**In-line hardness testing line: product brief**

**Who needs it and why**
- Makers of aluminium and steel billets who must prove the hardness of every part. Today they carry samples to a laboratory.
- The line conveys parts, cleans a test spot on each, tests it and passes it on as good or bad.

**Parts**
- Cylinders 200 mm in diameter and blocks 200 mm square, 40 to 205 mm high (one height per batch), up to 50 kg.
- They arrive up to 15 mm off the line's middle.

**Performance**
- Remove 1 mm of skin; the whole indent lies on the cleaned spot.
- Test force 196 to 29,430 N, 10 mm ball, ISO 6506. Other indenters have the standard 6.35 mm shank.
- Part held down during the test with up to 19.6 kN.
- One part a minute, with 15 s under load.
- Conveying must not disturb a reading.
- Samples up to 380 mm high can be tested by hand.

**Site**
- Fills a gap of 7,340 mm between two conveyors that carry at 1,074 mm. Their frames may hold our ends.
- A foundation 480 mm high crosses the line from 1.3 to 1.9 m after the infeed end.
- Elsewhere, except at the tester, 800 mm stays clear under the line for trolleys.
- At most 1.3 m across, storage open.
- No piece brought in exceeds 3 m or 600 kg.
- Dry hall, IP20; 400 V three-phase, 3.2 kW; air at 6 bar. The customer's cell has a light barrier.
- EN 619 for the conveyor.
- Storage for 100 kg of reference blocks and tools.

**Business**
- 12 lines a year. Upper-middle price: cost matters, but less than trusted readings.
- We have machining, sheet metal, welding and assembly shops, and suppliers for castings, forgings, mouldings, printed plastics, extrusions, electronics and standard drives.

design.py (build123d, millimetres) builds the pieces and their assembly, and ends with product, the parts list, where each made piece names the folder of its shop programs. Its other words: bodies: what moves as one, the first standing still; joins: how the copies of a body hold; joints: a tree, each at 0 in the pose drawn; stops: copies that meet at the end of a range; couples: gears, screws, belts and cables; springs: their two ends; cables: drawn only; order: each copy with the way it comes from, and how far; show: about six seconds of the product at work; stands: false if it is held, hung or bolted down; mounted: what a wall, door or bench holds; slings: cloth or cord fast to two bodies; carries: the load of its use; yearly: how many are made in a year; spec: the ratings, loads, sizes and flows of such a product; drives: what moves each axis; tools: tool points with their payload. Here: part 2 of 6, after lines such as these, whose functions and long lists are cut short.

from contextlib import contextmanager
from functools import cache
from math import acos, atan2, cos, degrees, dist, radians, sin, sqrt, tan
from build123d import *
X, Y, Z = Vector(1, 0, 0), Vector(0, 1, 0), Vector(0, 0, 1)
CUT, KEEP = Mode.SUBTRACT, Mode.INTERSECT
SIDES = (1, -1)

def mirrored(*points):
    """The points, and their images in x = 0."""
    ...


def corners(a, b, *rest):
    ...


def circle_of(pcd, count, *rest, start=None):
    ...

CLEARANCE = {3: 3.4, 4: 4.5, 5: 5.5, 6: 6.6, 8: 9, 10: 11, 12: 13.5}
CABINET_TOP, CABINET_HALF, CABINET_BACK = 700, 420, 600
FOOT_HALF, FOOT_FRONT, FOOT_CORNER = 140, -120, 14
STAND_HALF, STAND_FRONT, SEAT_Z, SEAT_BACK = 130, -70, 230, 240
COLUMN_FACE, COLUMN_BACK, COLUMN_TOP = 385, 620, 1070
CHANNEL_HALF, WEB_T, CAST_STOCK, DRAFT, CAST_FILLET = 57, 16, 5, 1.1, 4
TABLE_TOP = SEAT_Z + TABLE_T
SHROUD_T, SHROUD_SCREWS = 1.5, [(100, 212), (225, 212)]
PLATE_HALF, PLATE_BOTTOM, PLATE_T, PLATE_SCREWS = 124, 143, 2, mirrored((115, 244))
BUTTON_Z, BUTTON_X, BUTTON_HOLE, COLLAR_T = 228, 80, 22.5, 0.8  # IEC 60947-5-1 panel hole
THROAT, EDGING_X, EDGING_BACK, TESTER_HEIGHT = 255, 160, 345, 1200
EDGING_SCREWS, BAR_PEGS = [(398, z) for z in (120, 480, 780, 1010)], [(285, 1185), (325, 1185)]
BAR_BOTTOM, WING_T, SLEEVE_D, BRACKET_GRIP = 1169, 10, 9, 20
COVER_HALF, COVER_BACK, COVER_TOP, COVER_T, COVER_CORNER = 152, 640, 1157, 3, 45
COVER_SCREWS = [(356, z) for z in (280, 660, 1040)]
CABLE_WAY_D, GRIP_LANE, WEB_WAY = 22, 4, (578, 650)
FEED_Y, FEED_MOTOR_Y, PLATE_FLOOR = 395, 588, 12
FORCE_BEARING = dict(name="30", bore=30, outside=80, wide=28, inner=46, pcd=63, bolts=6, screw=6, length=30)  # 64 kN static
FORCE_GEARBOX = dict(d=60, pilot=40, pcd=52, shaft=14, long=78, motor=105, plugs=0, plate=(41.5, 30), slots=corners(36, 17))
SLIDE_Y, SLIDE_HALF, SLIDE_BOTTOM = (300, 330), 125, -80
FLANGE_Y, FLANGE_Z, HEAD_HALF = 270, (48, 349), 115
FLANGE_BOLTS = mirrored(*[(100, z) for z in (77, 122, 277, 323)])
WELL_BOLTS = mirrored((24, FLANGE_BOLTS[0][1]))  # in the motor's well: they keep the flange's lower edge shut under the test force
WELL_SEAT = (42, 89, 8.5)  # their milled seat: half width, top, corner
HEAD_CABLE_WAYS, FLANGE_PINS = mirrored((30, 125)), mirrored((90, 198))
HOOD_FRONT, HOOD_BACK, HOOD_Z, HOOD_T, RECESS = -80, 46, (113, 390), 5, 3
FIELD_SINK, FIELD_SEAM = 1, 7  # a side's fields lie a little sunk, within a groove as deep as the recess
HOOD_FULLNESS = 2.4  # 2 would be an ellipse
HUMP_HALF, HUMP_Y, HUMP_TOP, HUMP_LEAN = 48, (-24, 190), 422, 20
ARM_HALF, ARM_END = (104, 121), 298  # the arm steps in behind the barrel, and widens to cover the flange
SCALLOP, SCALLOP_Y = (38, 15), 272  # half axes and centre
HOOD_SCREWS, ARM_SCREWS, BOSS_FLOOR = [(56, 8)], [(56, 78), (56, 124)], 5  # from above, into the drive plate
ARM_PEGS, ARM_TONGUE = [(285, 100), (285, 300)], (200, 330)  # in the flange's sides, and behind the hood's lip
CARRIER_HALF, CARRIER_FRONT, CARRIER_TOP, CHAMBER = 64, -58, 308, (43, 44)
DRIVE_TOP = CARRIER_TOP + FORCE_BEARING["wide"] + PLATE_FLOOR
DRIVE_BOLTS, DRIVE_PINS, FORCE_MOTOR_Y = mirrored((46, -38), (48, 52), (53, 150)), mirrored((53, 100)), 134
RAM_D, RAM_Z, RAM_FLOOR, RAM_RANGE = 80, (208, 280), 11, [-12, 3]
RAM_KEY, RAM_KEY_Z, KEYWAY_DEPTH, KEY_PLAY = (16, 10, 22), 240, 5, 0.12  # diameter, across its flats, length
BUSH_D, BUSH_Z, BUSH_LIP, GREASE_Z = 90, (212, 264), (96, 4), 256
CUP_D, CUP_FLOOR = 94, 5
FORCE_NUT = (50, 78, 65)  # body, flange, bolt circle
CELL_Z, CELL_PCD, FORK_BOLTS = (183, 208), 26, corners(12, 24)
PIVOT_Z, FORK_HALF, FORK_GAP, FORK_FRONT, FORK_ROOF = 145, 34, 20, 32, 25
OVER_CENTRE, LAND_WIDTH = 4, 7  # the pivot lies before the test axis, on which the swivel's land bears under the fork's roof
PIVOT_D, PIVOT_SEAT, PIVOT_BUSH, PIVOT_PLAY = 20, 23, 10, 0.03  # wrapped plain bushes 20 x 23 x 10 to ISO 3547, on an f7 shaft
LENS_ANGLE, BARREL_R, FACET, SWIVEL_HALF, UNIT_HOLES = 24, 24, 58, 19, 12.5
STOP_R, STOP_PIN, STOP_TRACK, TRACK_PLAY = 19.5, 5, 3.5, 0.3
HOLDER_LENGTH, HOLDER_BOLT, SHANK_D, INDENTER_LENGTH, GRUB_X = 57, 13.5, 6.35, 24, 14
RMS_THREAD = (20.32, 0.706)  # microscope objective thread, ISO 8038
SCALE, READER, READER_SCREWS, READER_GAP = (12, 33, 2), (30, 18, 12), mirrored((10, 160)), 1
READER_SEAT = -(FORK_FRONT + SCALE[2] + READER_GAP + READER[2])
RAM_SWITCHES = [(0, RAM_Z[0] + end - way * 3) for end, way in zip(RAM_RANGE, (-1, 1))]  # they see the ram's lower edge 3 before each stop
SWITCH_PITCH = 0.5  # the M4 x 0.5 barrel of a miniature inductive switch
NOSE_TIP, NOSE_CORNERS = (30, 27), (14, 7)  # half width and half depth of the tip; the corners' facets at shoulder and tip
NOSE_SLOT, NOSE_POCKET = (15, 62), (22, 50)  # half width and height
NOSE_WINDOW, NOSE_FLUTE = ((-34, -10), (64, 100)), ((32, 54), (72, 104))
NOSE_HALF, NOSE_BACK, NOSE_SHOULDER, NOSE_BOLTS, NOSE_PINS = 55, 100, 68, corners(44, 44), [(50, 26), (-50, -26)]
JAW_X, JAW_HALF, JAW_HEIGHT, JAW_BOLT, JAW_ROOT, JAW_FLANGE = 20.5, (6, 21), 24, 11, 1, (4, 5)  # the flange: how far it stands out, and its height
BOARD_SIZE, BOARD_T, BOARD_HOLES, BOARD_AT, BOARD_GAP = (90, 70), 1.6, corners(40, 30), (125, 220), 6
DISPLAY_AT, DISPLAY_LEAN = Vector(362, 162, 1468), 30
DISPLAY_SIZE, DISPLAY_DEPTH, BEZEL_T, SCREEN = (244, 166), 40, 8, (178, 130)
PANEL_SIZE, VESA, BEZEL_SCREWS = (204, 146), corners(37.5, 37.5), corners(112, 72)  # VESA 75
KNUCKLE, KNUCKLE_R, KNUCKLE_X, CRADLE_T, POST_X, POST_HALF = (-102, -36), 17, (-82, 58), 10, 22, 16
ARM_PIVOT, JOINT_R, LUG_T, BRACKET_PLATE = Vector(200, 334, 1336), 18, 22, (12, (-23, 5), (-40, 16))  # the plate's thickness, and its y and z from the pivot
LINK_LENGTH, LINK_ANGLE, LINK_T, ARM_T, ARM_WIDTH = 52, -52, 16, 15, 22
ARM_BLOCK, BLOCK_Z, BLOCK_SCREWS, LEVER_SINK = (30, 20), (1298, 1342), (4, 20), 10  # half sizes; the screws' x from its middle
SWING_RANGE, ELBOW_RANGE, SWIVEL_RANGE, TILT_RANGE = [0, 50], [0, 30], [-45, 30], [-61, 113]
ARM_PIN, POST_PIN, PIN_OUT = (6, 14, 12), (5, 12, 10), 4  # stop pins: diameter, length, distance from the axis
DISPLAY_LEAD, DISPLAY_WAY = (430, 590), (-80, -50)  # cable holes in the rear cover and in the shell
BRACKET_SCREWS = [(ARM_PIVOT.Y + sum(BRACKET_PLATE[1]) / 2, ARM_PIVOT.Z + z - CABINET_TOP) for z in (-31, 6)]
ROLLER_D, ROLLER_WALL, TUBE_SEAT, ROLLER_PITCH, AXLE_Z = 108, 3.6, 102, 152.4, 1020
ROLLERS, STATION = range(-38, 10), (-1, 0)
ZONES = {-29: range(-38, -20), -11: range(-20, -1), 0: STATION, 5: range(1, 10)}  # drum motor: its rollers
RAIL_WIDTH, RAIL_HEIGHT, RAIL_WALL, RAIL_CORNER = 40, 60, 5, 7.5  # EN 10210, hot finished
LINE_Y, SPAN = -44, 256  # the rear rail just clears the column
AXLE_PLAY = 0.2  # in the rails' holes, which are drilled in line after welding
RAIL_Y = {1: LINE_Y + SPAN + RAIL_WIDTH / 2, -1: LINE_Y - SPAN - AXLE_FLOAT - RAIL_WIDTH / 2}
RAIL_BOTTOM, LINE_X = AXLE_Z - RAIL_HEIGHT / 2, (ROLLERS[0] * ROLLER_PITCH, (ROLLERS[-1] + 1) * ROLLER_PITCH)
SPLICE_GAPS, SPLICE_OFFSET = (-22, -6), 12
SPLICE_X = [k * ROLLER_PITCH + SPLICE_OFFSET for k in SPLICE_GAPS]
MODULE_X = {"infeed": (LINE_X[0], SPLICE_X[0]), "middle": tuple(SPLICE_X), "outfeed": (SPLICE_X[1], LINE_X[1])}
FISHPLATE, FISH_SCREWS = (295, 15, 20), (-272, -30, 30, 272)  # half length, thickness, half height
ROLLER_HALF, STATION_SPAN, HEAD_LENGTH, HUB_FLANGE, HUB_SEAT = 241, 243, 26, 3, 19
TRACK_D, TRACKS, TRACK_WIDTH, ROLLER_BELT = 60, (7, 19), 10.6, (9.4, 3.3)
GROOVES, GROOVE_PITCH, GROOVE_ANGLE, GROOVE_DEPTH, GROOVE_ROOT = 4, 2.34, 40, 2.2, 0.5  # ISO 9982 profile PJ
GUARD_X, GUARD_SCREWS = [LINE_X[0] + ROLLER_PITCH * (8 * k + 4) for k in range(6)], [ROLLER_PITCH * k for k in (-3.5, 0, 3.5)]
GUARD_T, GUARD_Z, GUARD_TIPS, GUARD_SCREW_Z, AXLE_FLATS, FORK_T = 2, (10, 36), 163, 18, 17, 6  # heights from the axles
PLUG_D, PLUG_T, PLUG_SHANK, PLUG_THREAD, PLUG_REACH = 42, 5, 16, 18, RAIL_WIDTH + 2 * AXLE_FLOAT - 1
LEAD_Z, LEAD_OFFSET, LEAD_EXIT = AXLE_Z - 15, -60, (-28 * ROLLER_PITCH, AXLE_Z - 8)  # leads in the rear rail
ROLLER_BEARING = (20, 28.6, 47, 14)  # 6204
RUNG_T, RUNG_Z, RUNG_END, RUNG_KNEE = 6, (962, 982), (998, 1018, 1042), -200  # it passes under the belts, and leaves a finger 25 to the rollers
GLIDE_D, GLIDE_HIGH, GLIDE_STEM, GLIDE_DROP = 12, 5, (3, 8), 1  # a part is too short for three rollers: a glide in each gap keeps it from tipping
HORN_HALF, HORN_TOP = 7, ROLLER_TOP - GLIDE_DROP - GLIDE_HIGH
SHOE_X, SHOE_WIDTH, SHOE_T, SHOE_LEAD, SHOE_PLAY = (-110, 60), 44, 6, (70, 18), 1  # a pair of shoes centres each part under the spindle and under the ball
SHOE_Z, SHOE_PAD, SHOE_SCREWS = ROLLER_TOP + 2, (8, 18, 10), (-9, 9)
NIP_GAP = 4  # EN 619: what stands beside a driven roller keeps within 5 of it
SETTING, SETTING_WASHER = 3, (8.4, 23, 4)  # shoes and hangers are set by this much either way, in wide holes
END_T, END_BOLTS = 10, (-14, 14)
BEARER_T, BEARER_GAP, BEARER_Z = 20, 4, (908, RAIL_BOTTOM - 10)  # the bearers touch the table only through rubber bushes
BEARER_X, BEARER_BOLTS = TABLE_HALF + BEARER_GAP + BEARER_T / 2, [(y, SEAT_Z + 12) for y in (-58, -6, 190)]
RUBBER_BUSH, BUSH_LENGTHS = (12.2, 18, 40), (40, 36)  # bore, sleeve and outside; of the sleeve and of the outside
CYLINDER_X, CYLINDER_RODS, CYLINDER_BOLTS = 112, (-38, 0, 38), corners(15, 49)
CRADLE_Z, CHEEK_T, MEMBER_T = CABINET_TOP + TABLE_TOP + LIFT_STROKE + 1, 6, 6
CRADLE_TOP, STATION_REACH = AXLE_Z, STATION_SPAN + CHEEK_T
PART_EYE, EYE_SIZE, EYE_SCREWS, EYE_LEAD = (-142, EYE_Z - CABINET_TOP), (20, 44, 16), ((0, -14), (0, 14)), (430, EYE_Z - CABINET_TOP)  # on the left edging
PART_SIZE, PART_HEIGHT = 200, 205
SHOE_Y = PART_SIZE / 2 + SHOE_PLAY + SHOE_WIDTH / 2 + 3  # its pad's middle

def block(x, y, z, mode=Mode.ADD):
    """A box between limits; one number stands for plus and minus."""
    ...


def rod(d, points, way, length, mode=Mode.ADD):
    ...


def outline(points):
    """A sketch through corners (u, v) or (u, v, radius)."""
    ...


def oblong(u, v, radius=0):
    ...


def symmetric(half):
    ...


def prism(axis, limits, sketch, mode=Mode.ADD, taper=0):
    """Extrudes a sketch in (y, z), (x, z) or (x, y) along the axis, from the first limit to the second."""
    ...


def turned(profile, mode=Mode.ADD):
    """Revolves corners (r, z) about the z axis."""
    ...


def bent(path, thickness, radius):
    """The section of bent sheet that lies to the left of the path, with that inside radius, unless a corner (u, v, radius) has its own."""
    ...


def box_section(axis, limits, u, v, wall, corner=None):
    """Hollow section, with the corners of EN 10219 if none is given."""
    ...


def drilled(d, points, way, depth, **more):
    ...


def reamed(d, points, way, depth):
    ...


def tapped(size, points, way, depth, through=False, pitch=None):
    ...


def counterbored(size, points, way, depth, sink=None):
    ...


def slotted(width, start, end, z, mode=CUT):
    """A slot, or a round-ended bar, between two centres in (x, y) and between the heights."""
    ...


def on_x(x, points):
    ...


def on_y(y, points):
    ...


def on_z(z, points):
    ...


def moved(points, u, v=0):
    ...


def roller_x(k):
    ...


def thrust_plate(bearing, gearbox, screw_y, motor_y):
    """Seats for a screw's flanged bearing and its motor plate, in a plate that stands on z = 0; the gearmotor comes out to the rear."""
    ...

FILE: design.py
# ---------------------------------------------------------------- covers of foot and column

@cache
def make_foot_shroud():
    with BuildPart() as shroud:
        prism("z", (1, SEAT_Z - 0.5), bent([(-FOOT_HALF, THROAT - 1), (-FOOT_HALF, FOOT_FRONT), (FOOT_HALF, FOOT_FRONT), (FOOT_HALF, THROAT - 1)], SHROUD_T, FOOT_CORNER - SHROUD_T))
        prism("y", (FOOT_FRONT, FOOT_FRONT + SHROUD_T), oblong(105, (BUTTON_Z - 25, SEAT_Z + 20), 6), CUT)
        for s in SIDES:
            drilled(CLEARANCE[4], on_x(s * FOOT_HALF, SHROUD_SCREWS), -s * X, SHROUD_T)
    return shroud.part


@cache
def make_front_plate():
    with BuildPart() as plate:
        prism("y", (FOOT_FRONT - PLATE_T, FOOT_FRONT), oblong(PLATE_HALF, (PLATE_BOTTOM, TABLE_TOP), 8))
        drilled(BUTTON_HOLE, [(x, FOOT_FRONT, BUTTON_Z) for x in (-BUTTON_X, 0, BUTTON_X)], -Y, PLATE_T)
        drilled(CLEARANCE[4], on_y(FOOT_FRONT, PLATE_SCREWS), -Y, PLATE_T)
    return plate.part


@cache
def make_key_holder():
    with BuildPart() as holder:
        prism("z", (0, 10), [(0, -12), (16, -8, 5), (16, 8, 5), (0, 12)])
        prism("z", (0, 10), oblong((5.7, 24), 3.3, 3), CUT)
    return holder.part


def edging(side):
    """The dark post beside the folding covers; its wing, screwed to the column, is hidden by the rear cover."""
    at = lambda *xs: tuple(side * x for x in xs)
    with BuildPart() as post:
        prism("x", at(STAND_HALF, EDGING_X), [(THROAT, 0), (EDGING_BACK, 0), (EDGING_BACK, TESTER_HEIGHT, 20), (THROAT, TESTER_HEIGHT, 32)])
        outer = post.faces().sort_by(Axis.X)[-1 if side > 0 else 0]
        fillet([e for e in outer.edges() if e.center().Z > 1], 6)
        prism("x", at(STAND_HALF, COVER_HALF - COVER_T), [(THROAT, 0), (368, 0), (368, COLUMN_TOP - 10), (EDGING_BACK, COLUMN_TOP - 10, 12), (EDGING_BACK, COLUMN_TOP + 10), (THROAT, COLUMN_TOP + 10)])
        prism("x", at(STAND_HALF, STAND_HALF + WING_T), oblong((368, 412), (0, COLUMN_TOP - 10)))
        drilled(SLEEVE_D, on_x(side * (STAND_HALF + WING_T), EDGING_SCREWS), -side * X, WING_T)
        drilled(2.8, on_x(side * (COVER_HALF - COVER_T), COVER_SCREWS), -side * X, 13)
        drilled(10.5, on_x(side * STAND_HALF, BAR_PEGS), side * X, 12)
        if side > 0:
            drilled(SLEEVE_D, on_x(EDGING_X, BRACKET_SCREWS), -X, BRACKET_GRIP)
            drilled(19, on_x(STAND_HALF, BRACKET_SCREWS), X, EDGING_X - STAND_HALF - BRACKET_GRIP, flat=True)
        else:
            drilled(2.8, on_y(THROAT, moved(EYE_SCREWS, *PART_EYE)), Y, 12)
    return post.part


@cache
def make_right_edging():
    return edging(1)


@cache
def make_left_edging():
    return edging(-1)


@cache
def make_top_bar():
    top = TESTER_HEIGHT - 4
    with BuildPart() as bar:
        prism("x", STAND_HALF - 0.2, [(THROAT + 3, BAR_BOTTOM), (EDGING_BACK - 4, BAR_BOTTOM), (EDGING_BACK - 4, COVER_TOP), (EDGING_BACK, COVER_TOP), (EDGING_BACK, top, 14), (THROAT + 3, top, 24)])
        prism("x", STAND_HALF - 6, oblong((SLIDE_Y[0] + 2, EDGING_BACK - 8), (BAR_BOTTOM, top - 4)), CUT)
        rod(10, on_x(-STAND_HALF - 9, BAR_PEGS), X, 12)
        rod(10, on_x(STAND_HALF + 9, BAR_PEGS), -X, 12)
    return bar.part


COVER_PLAN = [(COVER_HALF, EDGING_BACK + 1), (COVER_HALF, COVER_BACK), (-COVER_HALF, COVER_BACK), (-COVER_HALF, EDGING_BACK + 1)]


@cache
def make_rear_cover():
    with BuildPart() as cover:
        prism("z", (1, COVER_TOP), bent(COVER_PLAN, COVER_T, COVER_CORNER - COVER_T))
        for z in (*range(150, 230, 14), *range(1000, 1080, 14)):
            prism("y", (COVER_BACK - COVER_T, COVER_BACK), oblong(80, (z, z + 5), 2), CUT)  # vents
        for s in SIDES:
            drilled(4, on_x(s * COVER_HALF, COVER_SCREWS), -s * X, COVER_T)
        for s, (y, z), hole, slot in ((1, DISPLAY_LEAD, CABLE_WAY_D, 8), (-1, EYE_LEAD, 10, 4)):  # open to the edge, so that the cover slides off its cables
            rod(hole, (s * COVER_HALF, y, z), -s * X, COVER_T, CUT)
            block((s * (COVER_HALF - COVER_T), s * COVER_HALF), (EDGING_BACK, y), (z - slot / 2, z + slot / 2), CUT)
    return cover.part


@cache
def make_rear_lid():
    with BuildPart() as lid:
        prism("z", (COVER_TOP, COVER_TOP + COVER_T), [(x, y, COVER_CORNER if y == COVER_BACK else 0) for x, y in COVER_PLAN])
    return lid.part


@cache
def make_rear_floor():
    """It shuts the cover where this overhangs the cabinet."""
    inside = oblong(COVER_HALF - COVER_T, (EDGING_BACK, COVER_BACK - COVER_T), COVER_CORNER - COVER_T)
    with BuildPart() as floor:
        prism("z", (1, 1 + COVER_T), inside)
        block(COVER_HALF, (EDGING_BACK, CABINET_BACK - 10), 10, CUT)
        prism("z", 10, oblong(STAND_HALF + 1, (EDGING_BACK, COLUMN_BACK + 1), 2), CUT)
    return floor.part


# ---------------------------------------------------------------- head

def carrier_cores(prints=0):
    """The chamber of the ram with its two side windows, and the well of the force motor."""
    bottom, top = HOOD_Z[0] - 4 - prints, CARRIER_TOP + 4 + prints
    with BuildPart() as chamber:
        prism("z", (bottom, BUSH_Z[0]), oblong(*CHAMBER, 15))
        prism("x", CARRIER_HALF + prints, [(-22, bottom), (22, bottom), (22, PIVOT_Z + 26, 8), (-22, PIVOT_Z + 26, 8)])
        rod(BUSH_D - 6, (0, 0, BUSH_Z[0]), Z, top - BUSH_Z[0])
    with BuildPart() as well:
        prism("z", (FLANGE_Z[0] - prints, top), oblong(CHAMBER[0], (72, FLANGE_Y - 10), 12))
    return chamber.part, well.part


def carrier_blank():
    """The casting before it is cored, drawn sideways from x = 0."""
    bottom, top = HOOD_Z[0] - 4, CARRIER_TOP + 4
    with BuildPart() as blank:
        prism("x", (0, CARRIER_HALF), [(CARRIER_FRONT, bottom), (NOSE_BACK + 6, bottom), (NOSE_BACK + 12, HOOD_Z[0] + 3), (FLANGE_Y + 5, 66), (FLANGE_Y + 5, CARRIER_TOP - 3), (186, CARRIER_TOP - 3), (178, top), (CARRIER_FRONT, top)], taper=DRAFT)
        prism("x", (0, HEAD_HALF), oblong((FLANGE_Y - 4, SLIDE_Y[0] + 4), FLANGE_Z, 3), taper=DRAFT)
        fillet(blank.edges().filter_by(lambda e: abs(e.center().X - CARRIER_HALF) < 0.01 and e.center().Y > FLANGE_Y - 5), CAST_FILLET)
        mirror(about=Plane.YZ)
    return blank.part


@cache
def make_head_carrier():
    blank, cores, (seat_half, seat_top, seat_corner) = carrier_blank(), carrier_cores(10), WELL_SEAT
    with BuildPart() as carrier:
        add(blank)
        add(cores, mode=CUT)
        block(HEAD_HALF, (SLIDE_Y[0], SLIDE_Y[0] + 10), FLANGE_Z, CUT)
        block(HEAD_HALF, (CARRIER_FRONT, 190), (CARRIER_TOP, CARRIER_TOP + 10), CUT)
        block(HEAD_HALF, (CARRIER_FRONT, NOSE_BACK + 12), (HOOD_Z[0] - 10, HOOD_Z[0]), CUT)
        rod(BUSH_D, (0, 0, CARRIER_TOP), -Z, CARRIER_TOP - BUSH_Z[0] + 1, CUT)
        prism("z", (HOOD_Z[0], READER_SCREWS[0][1] + 11), oblong(READER[0] / 2 + 9, (READER_SEAT, 0), 8), CUT)  # milled seat of the read head
        rod(BUSH_LIP[0] + 1, (0, 0, CARRIER_TOP), -Z, CARRIER_TOP - BUSH_Z[1], CUT)
        for s in SIDES:
            block((s * (CARRIER_HALF + 16), s * HEAD_HALF), (FLANGE_Y - 10, FLANGE_Y), FLANGE_Z, CUT)  # seat of the bolts
            drilled(6.6, on_x(s * HEAD_HALF, ARM_PEGS), -s * X, 8)
        prism("z", (FLANGE_Z[0], seat_top), oblong(seat_half, (FLANGE_Y - 30, FLANGE_Y), seat_corner), CUT)
        drilled(CLEARANCE[12], on_y(SLIDE_Y[0], FLANGE_BOLTS + WELL_BOLTS), -Y, SLIDE_Y[0] - FLANGE_Y)
        reamed(12.02, on_y(SLIDE_Y[0], FLANGE_PINS), -Y, 20.5)
        drilled(CABLE_WAY_D, on_y(SLIDE_Y[0], HEAD_CABLE_WAYS), -Y, 54)
        tapped(10, on_z(CARRIER_TOP, DRIVE_BOLTS), -Z, 20)
        reamed(6, on_z(CARRIER_TOP, DRIVE_PINS), -Z, 12)
        tapped(6, on_z(HOOD_Z[0], NOSE_BOLTS), Z, 15)
        reamed(5, on_z(HOOD_Z[0], NOSE_PINS), Z, 10)
        reamed(RAM_KEY[0], [(0, CARRIER_FRONT, RAM_KEY_Z)], Y, 20)
        tapped(4, on_y(CARRIER_FRONT, RAM_SWITCHES), Y, -CARRIER_FRONT - CHAMBER[1], through=True, pitch=SWITCH_PITCH)
        tapped(6, [(0, CARRIER_FRONT, GREASE_Z)], Y, -CARRIER_FRONT - BUSH_D / 2 + 0.2, through=True)
        drilled(CLEARANCE[3], on_y(CARRIER_FRONT, READER_SCREWS), Y, READER_SEAT - CARRIER_FRONT)
        tapped(3, on_x(CARRIER_HALF, moved(BOARD_HOLES, *BOARD_AT)), -X, 10)
        for s in SIDES:
            drilled(CABLE_WAY_D, [(s * CARRIER_HALF, 205, 220)], -s * X, CARRIER_HALF - CHAMBER[0])
            drilled(12, [(s * CARRIER_HALF, 15, 190)], -s * X, CARRIER_HALF - CHAMBER[0])
    return carrier.part


@cache
def make_drive_plate():
    top = FORCE_BEARING["wide"] + PLATE_FLOOR
    with BuildPart() as plate:
        prism("z", (0, top), oblong(CARRIER_HALF, (CARRIER_FRONT + 4, FORCE_MOTOR_Y + 40), 14))
        thrust_plate(FORCE_BEARING, FORCE_GEARBOX, 0, FORCE_MOTOR_Y)
        counterbored(10, on_z(top, DRIVE_BOLTS), -Z, top)
        reamed(6.02, on_z(top, DRIVE_PINS), -Z, top)
        tapped(4, on_z(top, mirrored(*HOOD_SCREWS, *ARM_SCREWS)), -Z, 10)
    return plate.part


@cache
def make_ram_bush():
    """It slips into the carrier with 0.04 of play and is bonded there, so that its bore keeps its size."""
    bore, seat, (bottom, top), (lip, high) = RAM_D / 2, BUSH_D / 2 - 0.02, BUSH_Z, BUSH_LIP
    with BuildPart() as bush:
        turned([(bore + 1, bottom), (seat - 0.5, bottom), (seat, bottom + 1.5), (seat, top), (lip / 2, top), (lip / 2, top + high), (bore, top + high), (bore, bottom + 1)])
        turned(oblong((bore - 1, bore + 1), (GREASE_Z - 2, GREASE_Z + 2)), CUT)
        drilled(RAM_KEY[0] + 1, [(0, -seat, RAM_KEY_Z)], Y, 7)
        drilled(3, [(0, -seat, GREASE_Z)], Y, 5)
    return bush.part


@cache
def make_ram():
    r, bore, (bottom, top) = RAM_D / 2 - 0.02, FORCE_NUT[0] / 2 + 0.05, RAM_Z
    with BuildPart() as ram:
        turned([(0, bottom), (r - 0.5, bottom), (r, bottom + 0.5), (r, top - 1), (r - 1, top), (bore + 0.5, top), (bore, top - 0.5), (bore, bottom + RAM_FLOOR), (0, bottom + RAM_FLOOR)])
        reach = RAM_KEY[0] / 2 + 2  # the key never meets the keyway's ends
        prism("y", (KEYWAY_DEPTH - RAM_D / 2, -RAM_D), oblong(RAM_KEY[1] / 2, (RAM_KEY_Z - RAM_RANGE[1] - reach, RAM_KEY_Z - RAM_RANGE[0] + reach), 3.2), CUT)
        tapped(6, on_z(top, circle_of(FORCE_NUT[2], 4)), -Z, 13)
        drilled(CLEARANCE[5], on_z(bottom, circle_of(CELL_PCD, 4)), Z, RAM_FLOOR)
    return ram.part


@cache
def make_ram_key():
    """Origin on the carrier's face, z inward. Its flats slide in the ram's keyway and take the screw's torque, 685 N at 15 MPa.
    It slips into the carrier, lines itself up with the keyway and is bonded so."""
    d, across, length = RAM_KEY
    r = d / 2 - 0.02
    with BuildPart() as key:
        turned([(0, 0), (r - 0.5, 0), (r, 0.5), (r, length - 0.5), (r - 0.5, length), (0, length)])
        for s in SIDES:
            block((s * (across - KEY_PLAY) / 2, s * d), d, (length - KEYWAY_DEPTH, length), CUT)
        tapped(6, [(0, 0, 0)], Z, 9)  # for a puller
    return key.part


@cache
def make_stop_cup():
    """Origin on the ram. Its floor lands on the bush's lip and its rim on the drive plate, and either takes the drive's whole force."""
    r, bore, room, top = CUP_D / 2, FORCE_NUT[0] / 2 + 0.05, FORCE_NUT[1] / 2 + 1.5, CARRIER_TOP - RAM_RANGE[1] - RAM_Z[1]
    with BuildPart() as cup:
        turned([(bore, 0), (r - 0.5, 0), (r, 0.5), (r, top - 0.5), (r - 0.5, top), (room + 0.5, top), (room, top - 0.5), (room, CUP_FLOOR), (bore + 0.5, CUP_FLOOR), (bore, CUP_FLOOR - 0.5)])
        drilled(CLEARANCE[6], circle_of(FORCE_NUT[2], 4, 0), Z, CUP_FLOOR)
    return cup.part


@cache
def make_fork():
    """Origin on the pivot. The test force passes from its hardened roof straight to the swivel's land; the legs only hold the bushes, and the apron backs the glass scale."""
    top, front, back = CELL_Z[0] - PIVOT_Z, OVER_CENTRE - FORK_FRONT, OVER_CENTRE + FORK_FRONT
    with BuildPart() as fork:
        block(FORK_HALF, 18, (-18, FORK_ROOF))
        block(FORK_GAP + 0.03, 18, (-18, FORK_ROOF), CUT)
        block(FORK_HALF, (front, back), (FORK_ROOF, top))
        block(SCALE[0] / 2 + 1, (front, front + 4), (top - SCALE[1], FORK_ROOF))
        drilled(CLEARANCE[5], on_z(top, moved(FORK_BOLTS, 0, OVER_CENTRE)), -Z, top - FORK_ROOF)
        reamed(PIVOT_SEAT, [(FORK_HALF, 0, 0)], -X, 2 * FORK_HALF)
        for s in SIDES:
            tapped(3, on_x(s * FORK_HALF, corners(UNIT_HOLES, UNIT_HOLES)), -s * X, 7)
        tapped(4, [(FORK_HALF, 0, STOP_R)], -X, FORK_HALF - FORK_GAP, through=True, pitch=SWITCH_PITCH)  # home switch
        reamed(STOP_PIN - 0.03, [(-FORK_HALF, 0, STOP_R)], X, FORK_HALF - FORK_GAP)  # the stop pin is pressed in
    return fork.part


LENS_WAY = Vector(0, sin(radians(LENS_ANGLE)), -cos(radians(LENS_ANGLE)))
LENS_SIDE = X.cross(LENS_WAY)
MIRROR_AT = LENS_SIDE * OVER_CENTRE  # swung down, the lens stands on the test axis
LAND = (OVER_CENTRE - LAND_WIDTH / 2, OVER_CENTRE + LAND_WIDTH / 2)

@cache
def make_swivel():
    """Origin on the pivot; one facet for the indenter's holder, one for the lens. The hardened land on top stops the indenter upright and bears the test force, at 110 MPa."""
    seat = MIRROR_AT + LENS_WAY * FACET
    ridge, edge, front = FACET * tan(radians(LENS_ANGLE / 2)), seat + LENS_SIDE * 14, 1 - BARREL_R
    with BuildPart() as swivel:
        with BuildSketch(Plane.YZ):
            add(outline([(-13, -FACET), (ridge, -FACET), (edge.Y, edge.Z), (BARREL_R, 0), (front, 0), (front, -20, 10)]))
            add(outline([(-8, 22.5), (17, 16.5), (LAND[1], FORK_ROOF), (LAND[0], FORK_ROOF)]))
            Circle(BARREL_R)
        extrude(amount=SWIVEL_HALF, both=True)
        block(SWIVEL_HALF, (-BARREL_R, front), BARREL_R, CUT)  # flat for the set screw
        reamed(PIVOT_D + 0.02, [(SWIVEL_HALF, 0, 0)], -X, 2 * SWIVEL_HALF)
        tapped(RMS_THREAD[0], [seat], -LENS_WAY, 6, pitch=RMS_THREAD[1])
        drilled(9, [seat], -LENS_WAY, FACET - 2)  # light path
        reamed(10, [(0, OVER_CENTRE, -FACET)], Z, 6)
        tapped(4, mirrored((HOLDER_BOLT, OVER_CENTRE, -FACET)), Z, 10)
        tapped(4, [(GRUB_X, front, 0)], Y, -front - 8, through=True)
        play = degrees(TRACK_PLAY / STOP_R)
        with BuildSketch(Plane.YZ.offset(-SWIVEL_HALF)):  # the stop pin's track: its far end sets the lens, and it is clear of the pin under the test force
            SlotArc(Edge.make_circle(STOP_R, start_angle=90 - play, end_angle=90 + LENS_ANGLE - play), STOP_PIN + 2 * TRACK_PLAY)
        extrude(amount=STOP_TRACK, mode=CUT)
        drilled(5, [(SWIVEL_HALF, 0, STOP_R)], -X, 3)  # the home switch sees this hole
    return swivel.part


@cache
def make_pivot_shaft():
    """Along z, the camera's end at -z; x is the way to the set screw."""
    r, end = (PIVOT_D - PIVOT_PLAY) / 2, FORK_GAP + PIVOT_BUSH
    light, axis = (Vector(-way.Y, -way.Z, 0) for way in (LENS_WAY, MIRROR_AT))
    with BuildPart() as shaft:
        turned([(0, -end), (r - 0.5, -end), (r, 0.5 - end), (r, end - 0.5), (r - 0.5, end), (0, end)])
        drilled(9, [axis - Z * end], Z, end + 5)
        reamed(6.02, [(0, 0, end)], -Z, 19.5)
        drilled(7, [axis + light * r], -light, r - 2)
        drilled(4.2, [(r, 0, GRUB_X)], -X, r - 2)
    return shaft.part


@cache
def make_indenter_holder():
    """Origin on the face that bears on the swivel."""
    with BuildPart() as holder:
        turned([(0, 4), (4.5, 4), (4.98, 3.5), (4.98, 0), (18, 0), (18, -6), (9, -6), (9, 1 - HOLDER_LENGTH), (8, -HOLDER_LENGTH), (0, -HOLDER_LENGTH)])
        block(20, 10, (-HOLDER_LENGTH, 4), KEEP)
        reamed(SHANK_D + 0.02, [(0, 0, -HOLDER_LENGTH)], Z, 15)
        drilled(CLEARANCE[4], mirrored((HOLDER_BOLT, 0, 0)), -Z, 6)
        tapped(4, [(0, -9, 7 - HOLDER_LENGTH)], Y, 6.5, through=True)
    return holder.part


def octagon(half, front, back, corner):
    return symmetric([(half - corner, front), (half, front + corner), (half, back - corner), (half - corner, back)])


SHOULDER_PLAN, TIP_PLAN = octagon(NOSE_HALF, CARRIER_FRONT, NOSE_BACK, NOSE_CORNERS[0]), octagon(NOSE_TIP[0], -NOSE_TIP[1], NOSE_TIP[1], NOSE_CORNERS[1])


def nose_facet(k):
    """The outward normal of the cone's facet before its corner k."""
    a, b = Vector(TIP_PLAN[k - 1]), Vector(TIP_PLAN[k])
    return (b - a).cross(Vector(*SHOULDER_PLAN[k], NOSE_SHOULDER - JAW_HEIGHT) - b).normalized()


@cache
def make_nose():
    """An eight-sided body that runs out in a cone of eight facets."""
    top, front = HOOD_Z[0], CARRIER_FRONT
    with BuildPart() as nose:
        prism("z", (JAW_HEIGHT, top), SHOULDER_PLAN)
        for k, start in enumerate(on_z(JAW_HEIGHT, TIP_PLAN)):
            split(bisect_by=Plane(start, z_dir=nose_facet(k)), keep=Keep.BOTTOM)
        block(NOSE_SLOT[0], NOSE_BACK, (0, NOSE_SLOT[1]), CUT)  # the tools swing between the cheeks
        prism("z", (NOSE_POCKET[1], top), oblong(NOSE_POCKET[0], (front + 5, 64), 9), CUT)
        prism("x", NOSE_HALF, oblong(*NOSE_WINDOW, 7), CUT)  # sight windows
        for s in SIDES:
            prism("x", (s * (NOSE_HALF - 3), s * NOSE_HALF), oblong(*NOSE_FLUTE, 7), CUT)
        counterbored(6, on_z(JAW_HEIGHT, NOSE_BOLTS), Z, top - JAW_HEIGHT, 51)
        reamed(5.02, on_z(top, NOSE_PINS), -Z, 9)
        tapped(4, corners(JAW_X, JAW_BOLT, JAW_HEIGHT), Z, 8)
    return nose.part


@cache
def make_jaw():
    """Its flange stands out to the front, the rear and toward x."""
    (wide, deep), (out, high) = JAW_HALF, JAW_FLANGE
    with BuildPart() as jaw:
        prism("z", (0, JAW_HEIGHT), oblong(wide, deep, 2))
        prism("z", (JAW_HEIGHT - high, JAW_HEIGHT), oblong(wide + out, deep + out))
        fillet(jaw.faces().filter_by(Axis.Z).sort_by(Axis.Z)[1].inner_wires().edges(), JAW_ROOT)
        prism("z", (0, JAW_HEIGHT), oblong((-wide, wide + out), deep + out, 2), KEEP)
        counterbored(4, [(0, s * JAW_BOLT, 0) for s in SIDES], Z, JAW_HEIGHT, 10)
    return jaw.part


@cache
def head_skin(wall):
    """The head's outer body, or the room inside it: an oval barrel, an arm that steps in behind it and drops toward the column, a hump over the belt."""
    half, deep, (bottom, top) = HEAD_HALF - wall, HOOD_BACK - HOOD_FRONT - wall, (HOOD_Z[0] + wall, HOOD_Z[1] - wall)
    end, step, (neck, tail) = ARM_END + wall, HOOD_BACK - wall, (x - wall for x in ARM_HALF)
    oval = [(half * cos(t) ** (2 / HOOD_FULLNESS), HOOD_BACK - deep * sin(t) ** (2 / HOOD_FULLNESS)) for t in map(radians, (0, 9, 20, 35, 52, 70, 81))]
    with BuildPart() as skin:
        with BuildSketch():
            with BuildLine():
                for s in SIDES:
                    Spline(*[(s * x, y) for x, y in oval], (0, HOOD_BACK - deep), tangents=((0, -1), (-s, 0)))
                Line((-half, HOOD_BACK), (half, HOOD_BACK))
            make_face()
            add(outline(oblong(2 * HEAD_HALF, (step, end))), mode=CUT)
            add(outline(symmetric([(neck, step), (tail, end)])))
        extrude(amount=HUMP_TOP, dir=Z)
        prism("x", 2 * HEAD_HALF, [(2 * HOOD_FRONT, bottom), (62, bottom), (FLANGE_Y, 56 + wall), (end, FLANGE_Z[0] + 1 + wall), (end, FLANGE_Z[1] - wall), (238, FLANGE_Z[1] - wall), (52, top), (2 * HOOD_FRONT, top)], KEEP)
        with BuildPart():
            plan = symmetric([(HUMP_HALF - wall, HUMP_Y[0] + wall, 40 - wall), (HUMP_HALF - wall, 240)])
            prism("z", (FLANGE_Z[1] - 10, top - 2), plan)
            prism("z", (top - 2, HUMP_TOP), plan, taper=HUMP_LEAN)
            prism("x", HEAD_HALF, [(-40, 300), (240, 300), (240, FLANGE_Z[1] - 2 - wall), (HUMP_Y[1], 384 - wall), (70, HUMP_TOP - wall, 30), (-40, HUMP_TOP - wall)], KEEP)
    return skin.part


FRONT_PANEL = oblong(50, (90, 362), 12)
BARREL_FIELD = [(-20, 362, 26), (60, 362), (60, 198), (-20, 240, 16)]
ARM_FIELD = [(30, 352), (214, 292, 18), (214, 128, 18), (30, 190)]


def head_cover(x, y, screws, field, recesses=()):
    """The part of the head's shell within x and y, with its field on either side, its recesses and the bosses that stand on the drive plate."""
    outer, sunk, under, room = map(head_skin, (0, FIELD_SINK, RECESS, HOOD_T))
    sides, island = [(s * 80, s * 130) for s in SIDES], Face(outline(field).outer_wire().offset_2d(-FIELD_SEAM))
    with BuildPart() as cover:
        add(outer)
        with BuildPart(mode=CUT):
            add(room)
            rod(14, on_z(DRIVE_TOP, screws), Z, HUMP_TOP - DRIVE_TOP, CUT)
        for recess in [*recesses, *[("x", side, field) for side in sides]]:
            with BuildPart(mode=CUT):
                prism(*recess)
                add(under, mode=CUT)
        for side in sides:
            with BuildPart():
                prism("x", side, island)
                add(sunk, mode=KEEP)
                add(room, mode=CUT)
        for half, back in ((CARRIER_HALF, NOSE_BACK - 12), (NOSE_HALF, NOSE_BACK)):
            block(half + 1.5, (CARRIER_FRONT - 1.5, back + 1.5), (90, HOOD_Z[0] + HOOD_T + 1), CUT)
        block(HEAD_HALF + 0.5, (FLANGE_Y - 5.5, SLIDE_Y[0]), (0, HUMP_TOP), CUT)
        rod(CLEARANCE[4], on_z(DRIVE_TOP, screws), Z, BOSS_FLOOR, CUT)
        rod(8.5, on_z(DRIVE_TOP + BOSS_FLOOR, screws), Z, HUMP_TOP - DRIVE_TOP, CUT)
        block(x, y, (0, HUMP_TOP + 1), KEEP)
    return cover.part


def other_hand(piece):
    with BuildPart() as left:
        add(piece)
        mirror(about=Plane.YZ, mode=Mode.REPLACE)
    return left.part


@cache
def make_head_hood():
    return head_cover(2 * HEAD_HALF, (2 * HOOD_FRONT, HOOD_BACK - 0.3), mirrored(*HOOD_SCREWS), BARREL_FIELD, [("y", (-100, -63), FRONT_PANEL)])


@cache
def make_right_arm_cover():
    shell = head_cover((0.3, 2 * HEAD_HALF), (HOOD_BACK + 0.3, SLIDE_Y[0]), ARM_SCREWS, ARM_FIELD)
    lip = ARM_HALF[0] - HOOD_T
    with BuildPart() as cover:
        add(shell)
        with BuildSketch(Plane.YZ.offset(86)):  # scallops over the bolts
            with Locations(*[(SCALLOP_Y, z) for x, z in FLANGE_BOLTS if x > 0]):
                Ellipse(*SCALLOP)
                Rectangle(SCALLOP[0], 2 * SCALLOP[1], align=(Align.MIN, Align.CENTER))
        extrude(amount=40, mode=CUT)
        rod(6, on_x(HEAD_HALF - 6, ARM_PEGS), X, 8)
        prism("z", ARM_TONGUE, [(lip - 3.5, HOOD_BACK - 10), (lip - 0.5, HOOD_BACK - 10), (lip - 0.5, HOOD_BACK + 1), (lip + 1.5, HOOD_BACK + 1), (lip + 1.5, HOOD_BACK + 12), (lip - 3.5, HOOD_BACK + 12)])
    return cover.part


@cache
def make_left_arm_cover():
    return other_hand(make_right_arm_cover())


@cache
def make_front_panel():
    """It lies flush in the hood's recess."""
    outer, under = head_skin(0), head_skin(RECESS)
    with BuildPart() as panel:
        prism("y", (-100, -63), offset(outline(FRONT_PANEL), -1.5, mode=Mode.PRIVATE).face())
        add(under, mode=CUT)
        add(outer, mode=KEEP)
    return panel.part


@cache
def make_head_board():
    with BuildPart() as board:
        prism("z", (0, BOARD_T), oblong(BOARD_SIZE[0] / 2, BOARD_SIZE[1] / 2))
        rod(3.2, on_z(0, BOARD_HOLES), Z, BOARD_T, CUT)
    return board.part


# ---------------------------------------------------------------- display; its face is z = 0, y runs up the screen

DISPLAY = Pos(DISPLAY_AT) * Rot(90 - DISPLAY_LEAN, 0, 0)
TILT_AT = (DISPLAY * Pos(POST_X, *KNUCKLE)).position
LINK_WAY = Vector(cos(radians(LINK_ANGLE)), sin(radians(LINK_ANGLE)))
ELBOW_AT, BLOCK_AT = ARM_PIVOT + LINK_WAY * LINK_LENGTH, Vector(TILT_AT.X, TILT_AT.Y, BLOCK_Z[1])
ARM_SCREW_Z, POST_HEIGHT = ARM_PIVOT.Z - ARM_T / 2, TILT_AT.Z - BLOCK_AT.Z
LEVERS = {"Swing": (LUG_T + 13, 62, 22), "Elbow": (ARM_T + 13, 44, 4), "Post": (BLOCK_Z[1] - BLOCK_Z[0] - LEVER_SINK + 8, 30, 7)}  # stud, handle, and how far this rises
TILT_STUD = KNUCKLE_X[1] - POST_X - POST_HALF + 13


@cache
def make_display_bezel():
    with BuildPart() as bezel:
        prism("z", (-BEZEL_T, 0), oblong(DISPLAY_SIZE[0] / 2, DISPLAY_SIZE[1] / 2, 8))
        fillet(bezel.faces().sort_by(Axis.Z)[-1].edges(), 3)
        prism("z", (0, -4), oblong(SCREEN[0] / 2 + 3, SCREEN[1] / 2 + 3), CUT, taper=37)
        block(PANEL_SIZE[0] / 2 + 0.3, PANEL_SIZE[1] / 2 + 0.3, (-BEZEL_T, -4), CUT)
        rod(8, on_z(-BEZEL_T, BEZEL_SCREWS), -Z, 4)
        rod(2.6, on_z(-BEZEL_T - 4, BEZEL_SCREWS), Z, BEZEL_T + 2.5, CUT)
    return bezel.part


@cache
def make_display_shell():
    with BuildPart() as shell:
        prism("z", (-DISPLAY_DEPTH, -BEZEL_T), oblong(DISPLAY_SIZE[0] / 2, DISPLAY_SIZE[1] / 2, 8))
        fillet(shell.faces().sort_by(Axis.Z)[0].edges(), 4)
        with BuildPart(mode=CUT):
            prism("z", (3 - DISPLAY_DEPTH, -BEZEL_T), oblong(DISPLAY_SIZE[0] / 2 - 3, DISPLAY_SIZE[1] / 2 - 3, 5))
            rod(13, on_z(-DISPLAY_DEPTH, BEZEL_SCREWS), Z, DISPLAY_DEPTH, CUT)
        rod(4.5, on_z(-DISPLAY_DEPTH, BEZEL_SCREWS), Z, DISPLAY_DEPTH, CUT)
        rod(8, on_z(-DISPLAY_DEPTH, BEZEL_SCREWS), Z, DISPLAY_DEPTH - BEZEL_T - 7.5, CUT)
        rod(9.4, on_z(-BEZEL_T, BEZEL_SCREWS), -Z, 4, CUT)
        rod(CLEARANCE[4], on_z(-DISPLAY_DEPTH, VESA), Z, 3, CUT)
        rod(16, (*DISPLAY_WAY, -DISPLAY_DEPTH), Z, 3, CUT)
    return shell.part


@cache
def make_display_cradle():
    back = -DISPLAY_DEPTH - CRADLE_T
    with BuildPart() as cradle:
        prism("z", (back, -DISPLAY_DEPTH), oblong(KNUCKLE_X[1] - 2, (KNUCKLE[0], 50), 8))
        rod(2 * KNUCKLE_R, (KNUCKLE_X[0], *KNUCKLE), X, KNUCKLE_X[1] - KNUCKLE_X[0])
        block((POST_X - POST_HALF - 0.5, POST_X + POST_HALF), (KNUCKLE[0] - 30, KNUCKLE[0] + 22), (back - 10, 0), CUT)
        rod(8.5, (POST_X, *KNUCKLE), X, KNUCKLE_X[1], CUT)
        rod(CLEARANCE[4], on_z(back, VESA), Z, CRADLE_T, CUT)
    return cradle.part


@cache
def make_tilt_post():
    """Origin on the tilt axis."""
    with BuildPart() as post:
        prism("x", POST_HALF, [(-12, -POST_HEIGHT), (12, -POST_HEIGHT), (12, 12, 11), (-12, 12, 11)])
        tapped(8, [(POST_HALF, 0, 0)], -X, 16)
        tapped(8, [(0, 0, -POST_HEIGHT)], Z, 9)
        reamed(POST_PIN[0], [(-POST_PIN[2], 0, -POST_HEIGHT)], Z, POST_PIN[1] - PIN_OUT + 0.5)
    return post.part


@cache
def make_arm_block():
    """Origin on its top, under the post; the lever's hub is sunk in its underside."""
    (wide, deep), high, (d, _, r) = ARM_BLOCK, BLOCK_Z[1] - BLOCK_Z[0], POST_PIN
    with BuildPart() as seat:
        prism("z", (-high, 0), oblong(wide, deep, 3))
        with BuildSketch():  # the stop pin's track
            SlotArc(Edge.make_circle(r, start_angle=180 + SWIVEL_RANGE[0], end_angle=180 + SWIVEL_RANGE[1]), d + 0.06)
        extrude(amount=-PIN_OUT - 0.5, mode=CUT)
        drilled(8.1, [(0, 0, 0)], -Z, high)
        drilled(20, [(0, 0, -high)], Z, LEVER_SINK, flat=True)
        tapped(5, [(x, deep, ARM_SCREW_Z - BLOCK_AT.Z) for x in BLOCK_SCREWS], -Y, 10)
    return seat.part


@cache
def make_display_arm():
    """Origin on its upper face at the elbow; its tab lies behind the block."""
    tab = BLOCK_AT + Y * ARM_BLOCK[1] - ELBOW_AT
    (d, long, r), knee = ARM_PIN, Vector(tab.X - ARM_BLOCK[0] + 8, tab.Y + ARM_WIDTH / 2 + 1)
    with BuildPart() as arm:
        slotted(ARM_WIDTH, (0, 0), knee, (-ARM_T, 0), Mode.ADD)
        rod(2 * JOINT_R, (0, 0, 0), -Z, ARM_T)
        prism("z", (-ARM_T, 0), oblong((knee.X - 5, tab.X + ARM_BLOCK[0] - 3), (tab.Y, tab.Y + 12), 2))
        drilled(8.1, [(0, 0, 0)], -Z, ARM_T)
        reamed(d, [LINK_WAY * r], -Z, long - PIN_OUT + 0.5)
        drilled(CLEARANCE[5], [(tab.X + x, tab.Y + 12, -ARM_T / 2) for x in BLOCK_SCREWS], -Y, 12)
    return arm.part


@cache
def make_arm_link():
    """Origin on its lower face at the pivot, x toward the elbow. Both levers screw into it, and the ends of its two tracks stop the pins."""
    d, _, r = ARM_PIN
    with BuildPart() as link:
        slotted(2 * JOINT_R, (0, 0), (LINK_LENGTH, 0), (0, LINK_T), Mode.ADD)
        with BuildSketch():
            SlotArc(Edge.make_circle(r, start_angle=-SWING_RANGE[1], end_angle=-SWING_RANGE[0]), d + 0.06)
            with Locations((LINK_LENGTH, 0)):
                SlotArc(Edge.make_circle(r, start_angle=ELBOW_RANGE[0], end_angle=ELBOW_RANGE[1]), d + 0.06)
        extrude(amount=PIN_OUT + 0.5, mode=CUT)
        tapped(8, [(0, 0, 0), (LINK_LENGTH, 0, 0)], Z, LINK_T, through=True)
    return link.part


@cache
def make_arm_bracket():
    """Origin on its lug's upper face, at the pivot."""
    (thick, y, z), back, (d, long, r) = BRACKET_PLATE, EDGING_X - ARM_PIVOT.X, ARM_PIN
    with BuildPart() as bracket:
        block((back, back + thick), y, z)
        prism("z", (-LUG_T, 0), [(back, y[0]), (back + thick + 2, y[0]), (JOINT_R, -JOINT_R, JOINT_R - 2), (JOINT_R, JOINT_R, JOINT_R - 2), (-12, JOINT_R, 10), (back + thick + 2, y[1], 7), (back, y[1])])
        drilled(8.1, [(0, 0, 0)], -Z, LUG_T)
        reamed(d, [LINK_WAY * r], -Z, long - PIN_OUT + 0.5)
        tapped(6, [(back, v - ARM_PIVOT.Y, w + CABINET_TOP - ARM_PIVOT.Z) for v, w in BRACKET_SCREWS], X, thick, through=True)
    return bracket.part


# ---------------------------------------------------------------- conveyor

LEAD_HOLES = [roller_x(k) + LEAD_OFFSET for k in ZONES]


def side_rail(side, module):
    """Origin on the rail's centre line."""
    half, limits = RAIL_WIDTH / 2, MODULE_X[module]
    inside = lambda *xs: [x for x in xs if limits[0] < x < limits[1]]
    with BuildPart() as rail:
        box_section("x", limits, half, RAIL_HEIGHT / 2, RAIL_WALL, RAIL_CORNER)
        drilled(CLEARANCE[12], [(x, half, 0) for x in inside(*[x + u for x in SPLICE_X for u in FISH_SCREWS])], -Y, RAIL_WALL)
        axles = inside(*[roller_x(k) for k in ROLLERS if k not in STATION])
        if side < 0:
            drilled(PLUG_SHANK + AXLE_PLAY, [(x, -half, 0) for x in axles], Y, RAIL_WIDTH)
            if inside(0):
                reamed(PLUG_SHANK, [(roller_x(k), -half, 0) for k in STATION], Y, RAIL_WALL)
        else:
            drilled(10 + AXLE_PLAY, [(x, -half, 0) for x in axles], Y, RAIL_WALL)
            drilled(17, [(x, half, 0) for x in axles], -Y, RAIL_WALL)  # the screw's head passes the outer wall
            drilled(10, [(x, -half, LEAD_Z - AXLE_Z) for x in inside(*LEAD_HOLES)], Y, RAIL_WALL)
            if inside(LEAD_EXIT[0]):
                drilled(22, [(LEAD_EXIT[0], half, LEAD_EXIT[1] - AXLE_Z)], -Y, RAIL_WALL)
            tapped(4, [(x, half, GUARD_SCREW_Z) for x in inside(*[x + u for x in GUARD_X for u in GUARD_SCREWS])], -Y, RAIL_WALL, through=True)
    return rail.part


@cache
def make_front_infeed_rail():
    return side_rail(-1, "infeed")


@cache
def make_front_middle_rail():
    return side_rail(-1, "middle")


@cache
def make_front_outfeed_rail():
    return side_rail(-1, "outfeed")


@cache
def make_rear_infeed_rail():
    return side_rail(1, "infeed")


@cache
def make_rear_middle_rail():
    return side_rail(1, "middle")


@cache
def make_rear_outfeed_rail():
    return side_rail(1, "outfeed")


@cache
def make_fishplate():
    """Origin on a splice. It lies inside both rails, against their rear wall, and lets the axles' plugs and screws pass."""
    (long, thick, high), axles = FISHPLATE, [roller_x(k) - SPLICE_OFFSET for k in ROLLERS]
    with BuildPart() as plate:
        prism("y", (-thick, 0), oblong(long, high, 3))
        drilled(18, [(x, 0, 0) for x in axles if abs(x) < long], -Y, thick)
        tapped(12, [(x, 0, 0) for x in FISH_SCREWS], -Y, thick, through=True)
    return plate.part


def horn(y, foot, half=HORN_HALF, top=HORN_TOP):
    """Corners (y, z) of a finger that rises between the rollers, from the rear to the front."""
    return [(y + half + 3, foot, 4), (y + half, top), (y - half, top), (y - half - 3, foot, 4)]


def shoe_horn(side, foot):
    return horn(side * SHOE_Y, foot, SHOE_PAD[1] - 4, SHOE_Z - SHOE_PAD[2])


def glide_seats(points):
    reamed(GLIDE_STEM[0], on_z(HORN_TOP, points), -Z, GLIDE_STEM[1] + 1)


def rung(shoes):
    """It is welded between the rails, and lies low enough to leave the gaps open."""
    front, back, (low, high), (under, neck, over) = RAIL_Y[-1] + RAIL_WIDTH / 2, LINE_Y + SPAN, RUNG_Z, RUNG_END
    horns = [*shoe_horn(1, high), *horn(0, high), *shoe_horn(-1, high)] if shoes else horn(0, high)
    with BuildPart() as bar:
        prism("x", RUNG_T / 2, [(front, under), (RUNG_KNEE, low, 40), (back, low, 20), (back, over), (back - 12, over), (back - 12, high, 4), *horns, (RUNG_KNEE, high, 40), (front + 12, neck, 6), (front + 12, over), (front, over)])
        glide_seats([(0, 0)])
    return bar.part


@cache
def make_rung():
    return rung(False)


@cache
def make_guide_rung():
    return rung(True)


@cache
def make_glide():
    """Origin under its head. It lies just below the rollers, so that a part always keeps its grip on one of them."""
    (d, long), r = GLIDE_STEM, GLIDE_D / 2
    with BuildPart() as glide:
        turned([(0, -long), (d / 2 - 0.3, -long), (d / 2 + 0.04, 1 - long), (d / 2 + 0.04, 0), (r, 0), (r, GLIDE_HIGH - 1.5), (r - 1.5, GLIDE_HIGH), (0, GLIDE_HIGH)])
    return glide.part


@cache
def make_shoe_pad():
    """Origin on its top; it is welded on a horn."""
    wide, long, thick = SHOE_PAD
    with BuildPart() as pad:
        block(wide, long, (-thick, 0))
        tapped(5, [(0, y, 0) for y in SHOE_SCREWS], -Z, thick, through=True)
    return pad.part


@cache
def make_centring_shoe():
    """Origin over its pad's middle; turned over, it serves in front. Its ramp pushes a part that has wandered back to the line's middle."""
    (start, end), (ramp, mouth), face = SHOE_X, SHOE_LEAD, PART_SIZE / 2 + SHOE_PLAY - SHOE_Y
    with BuildPart() as shoe:
        prism("z", SHOE_T / 2, [(start, face + mouth, 5), (start + ramp, face, 100), (end, face, 10), (end, face + SHOE_WIDTH, 5), (start, face + SHOE_WIDTH, 5)])
        for y in SHOE_SCREWS:
            slotted(6, (0, y - SETTING), (0, y + SETTING), SHOE_T / 2)
    return shoe.part


@cache
def make_rail_cap():
    """It shuts a rail's end, and takes the screws of the plant's next conveyor."""
    with BuildPart() as cap:
        prism("x", END_T / 2, oblong(RAIL_WIDTH / 2, RAIL_HEIGHT / 2, RAIL_CORNER))
        tapped(8, [(END_T / 2, 0, z) for z in END_BOLTS], -X, END_T, through=True)
    return cap.part


@cache
def make_torque_fork():
    """Origin on a drum motor's axle, whose flats it holds."""
    slot, top = AXLE_FLATS / 2 + 0.2, 20
    with BuildPart() as fork:
        prism("y", (-FORK_T, 0), oblong(25, top, 3))
        prism("y", (-FORK_T, 0), oblong(slot, (-ROLLER_BEARING[0] / 2 - 0.5, top + 5), 3), CUT)
    return fork.part


@cache
def make_belt_guard():
    """It covers the belts of eight rollers, and its fingers reach in between them; origin on the rear rail's outer face, level with the axles."""
    (low, high), face = GUARD_Z, RAIL_Y[1] + RAIL_WIDTH / 2
    tips, roots, half = GUARD_TIPS - face, LINE_Y + ROLLER_HALF - HEAD_LENGTH + 2 - face, sqrt((ROLLER_D / 2 + NIP_GAP) ** 2 - high ** 2)
    with BuildPart() as guard:
        prism("x", 4 * ROLLER_PITCH - 1, bent([(tips, high), (0, high), (0, low)], GUARD_T, GUARD_T))
        for x in map(roller_x, range(-4, 4)):
            prism("z", (high, high + GUARD_T), oblong((x - half, x + half), (tips - 5, roots), 2), CUT)
        drilled(CLEARANCE[4], [(x, 0, GUARD_SCREW_Z) for x in GUARD_SCREWS], Y, GUARD_T)
    return guard.part


@cache
def make_bearer():
    """It carries both rails past the table, and keeps its gap to the next roller."""
    front, back, (low, high), seat = RAIL_Y[-1] - 10, RAIL_Y[1] + RAIL_WIDTH / 2, BEARER_Z, RAIL_WIDTH / 2 - 2
    with BuildPart() as bearer:
        prism("x", BEARER_T / 2, [(front, RAIL_BOTTOM), (front, high - 6, 4), (-90, low, 40), (back - 30, low, 20), (back, high - 20, 20), (back, RAIL_BOTTOM), (RAIL_Y[1] - seat, RAIL_BOTTOM), (RAIL_Y[1] - seat, high, 4),
                                  (RAIL_Y[-1] + seat, high, 4), (RAIL_Y[-1] + seat, RAIL_BOTTOM)])
        reamed(RUBBER_BUSH[2], on_x(BEARER_T / 2, moved(BEARER_BOLTS, 0, CABINET_TOP)), -X, BEARER_T)
    return bearer.part


TUBE_ENDS = (HUB_FLANGE - ROLLER_HALF, ROLLER_HALF - HEAD_LENGTH - HUB_FLANGE)


@cache
def make_roller_tube():
    with BuildPart() as tube:
        with BuildSketch(Plane.XY.offset(TUBE_ENDS[0])):
            Circle(ROLLER_D / 2)
            Circle(ROLLER_D / 2 - ROLLER_WALL, mode=CUT)
        extrude(amount=TUBE_ENDS[1] - TUBE_ENDS[0])
        for end, s in zip(TUBE_ENDS, SIDES):
            turned([(0, end), (TUBE_SEAT / 2 + 0.4, end), (TUBE_SEAT / 2, end + 0.4 * s), (TUBE_SEAT / 2, end + s * (HUB_SEAT + 1)), (0, end + s * (HUB_SEAT + 1))], CUT)
    return tube.part


def groove_places(track):
    return [track + GROOVE_PITCH * (k - (GROOVES - 1) / 2) for k in range(GROOVES)]


def belt_head():
    """Corners (r, z) of the two grooved belt tracks, from the outer end."""
    r, rim, half, root = TRACK_D / 2, TRACK_D / 2 + 2, TRACK_WIDTH / 2, GROOVE_ROOT / 2
    mouth = root + GROOVE_DEPTH * tan(radians(GROOVE_ANGLE / 2))
    grooves = lambda track: [p for z in groove_places(track) for p in ((r, z - mouth), (r - GROOVE_DEPTH, z - root), (r - GROOVE_DEPTH, z + root), (r, z + mouth))]
    return [(rim, 0), *[p for z in TRACKS for p in ((rim, z - half), (r, z - half), *grooves(z), (r, z + half), (rim, z + half))], (rim, HEAD_LENGTH)]


def roller_hub(head):
    """Origin on its outer face, z into the tube."""
    at = head[-1][1] if head else 0
    r, seat, end, (_, _, outside, wide) = ROLLER_D / 2, TUBE_SEAT / 2 + 0.04, at + HUB_FLANGE + HUB_SEAT, ROLLER_BEARING
    with BuildPart() as hub:
        turned([(outside / 2 + 0.5, 0), *head, (r - 0.5, at), (r, at + 0.5), (r, at + HUB_FLANGE), (seat, at + HUB_FLANGE), (seat, end - 2), (seat - 0.8, end),
                (20, end), (20, wide), (outside / 2 - 0.01, wide), (outside / 2 - 0.01, 0.5)])
    return hub.part


@cache
def make_plain_hub():
    return roller_hub([])


@cache
def make_belt_hub():
    return roller_hub(belt_head())


def axle_body(end):
    """end: corners (r, z) from the axis to the outer end of a bearing's seat."""
    shoulder = ROLLER_HALF - ROLLER_BEARING[3]
    half = [*end, (end[-1][0], shoulder), (12.5, shoulder)]
    turned([*half, *[(u, -z) for u, z in reversed(half)]])


AXLE_SEAT = ROLLER_BEARING[0] / 2 + 0.005


@cache
def make_roller_axle():
    with BuildPart() as axle:
        axle_body([(0, SPAN), (AXLE_SEAT - 0.5, SPAN), (AXLE_SEAT, SPAN - 0.5)])
        for s in SIDES:
            tapped(10, [(0, 0, s * SPAN)], -s * Z, PLUG_THREAD + 3)
    return axle.part


@cache
def make_station_axle():
    """Its two journals drop into the cheeks' slots."""
    r, shoulder = AXLE_FLATS / 2, STATION_SPAN - 0.3
    with BuildPart() as axle:
        axle_body([(0, STATION_REACH), (r - 0.5, STATION_REACH), (r, STATION_REACH - 0.5), (r, shoulder), (AXLE_SEAT - 0.5, shoulder), (AXLE_SEAT, shoulder - 0.5)])
    return axle.part


PLUG_HEAD = [(PLUG_D / 2, 0), (PLUG_D / 2, PLUG_T - 0.5), (PLUG_D / 2 - 0.5, PLUG_T), (0, PLUG_T)]


@cache
def make_axle_plug():
    """Origin under its head, the thread toward -z. A pin spanner seats its shank on the axle, with the head clear of the rail."""
    r, shank, tip = PLUG_SHANK / 2, -PLUG_REACH, -PLUG_REACH - PLUG_THREAD
    with BuildPart() as plug:
        turned([(0, tip), (4, tip), (5, tip + 1), (5, shank - 2.5), (3.9, shank - 2.5), (3.9, shank), (r - 0.5, shank), (r, shank + 0.5), (r, 0), *PLUG_HEAD])
        drilled(3, mirrored((15, 0, PLUG_T)), -Z, PLUG_T)
    return plug.part


@cache
def make_blind_plug():
    """Pressed into the rail in front of a lowering roller."""
    r = PLUG_SHANK / 2 + 0.04
    with BuildPart() as plug:
        turned([(0, -7), (r - 0.6, -7), (r, -5.5), (r, 0), *PLUG_HEAD])
    return plug.part

@cache
def make_cradle_member():
    """Its foot lies on a lift cylinder and its web carries two glides; both are doubled, so that it serves on either hand."""
    web, foot, low = ROLLER_PITCH + MEMBER_T / 2, 100, CRADLE_Z + 18
    with BuildPart() as member:
        prism("y", STATION_SPAN, bent([(CYLINDER_X - 12, CRADLE_Z), (web, CRADLE_Z), (web, HORN_TOP)], MEMBER_T, 8))
        prism("x", (0, web), symmetric([(foot, CRADLE_Z), (foot, low), (STATION_SPAN, RAIL_BOTTOM + 4), (STATION_SPAN, CRADLE_TOP), *horn(-LINE_Y, CRADLE_TOP)]), KEEP)
        drilled(CLEARANCE[6], [(CYLINDER_X, s * (y - LINE_Y), CRADLE_Z) for y in CYLINDER_RODS[::2] for s in SIDES], Z, MEMBER_T)
        glide_seats([(ROLLER_PITCH, s * LINE_Y) for s in SIDES])
    return member.part
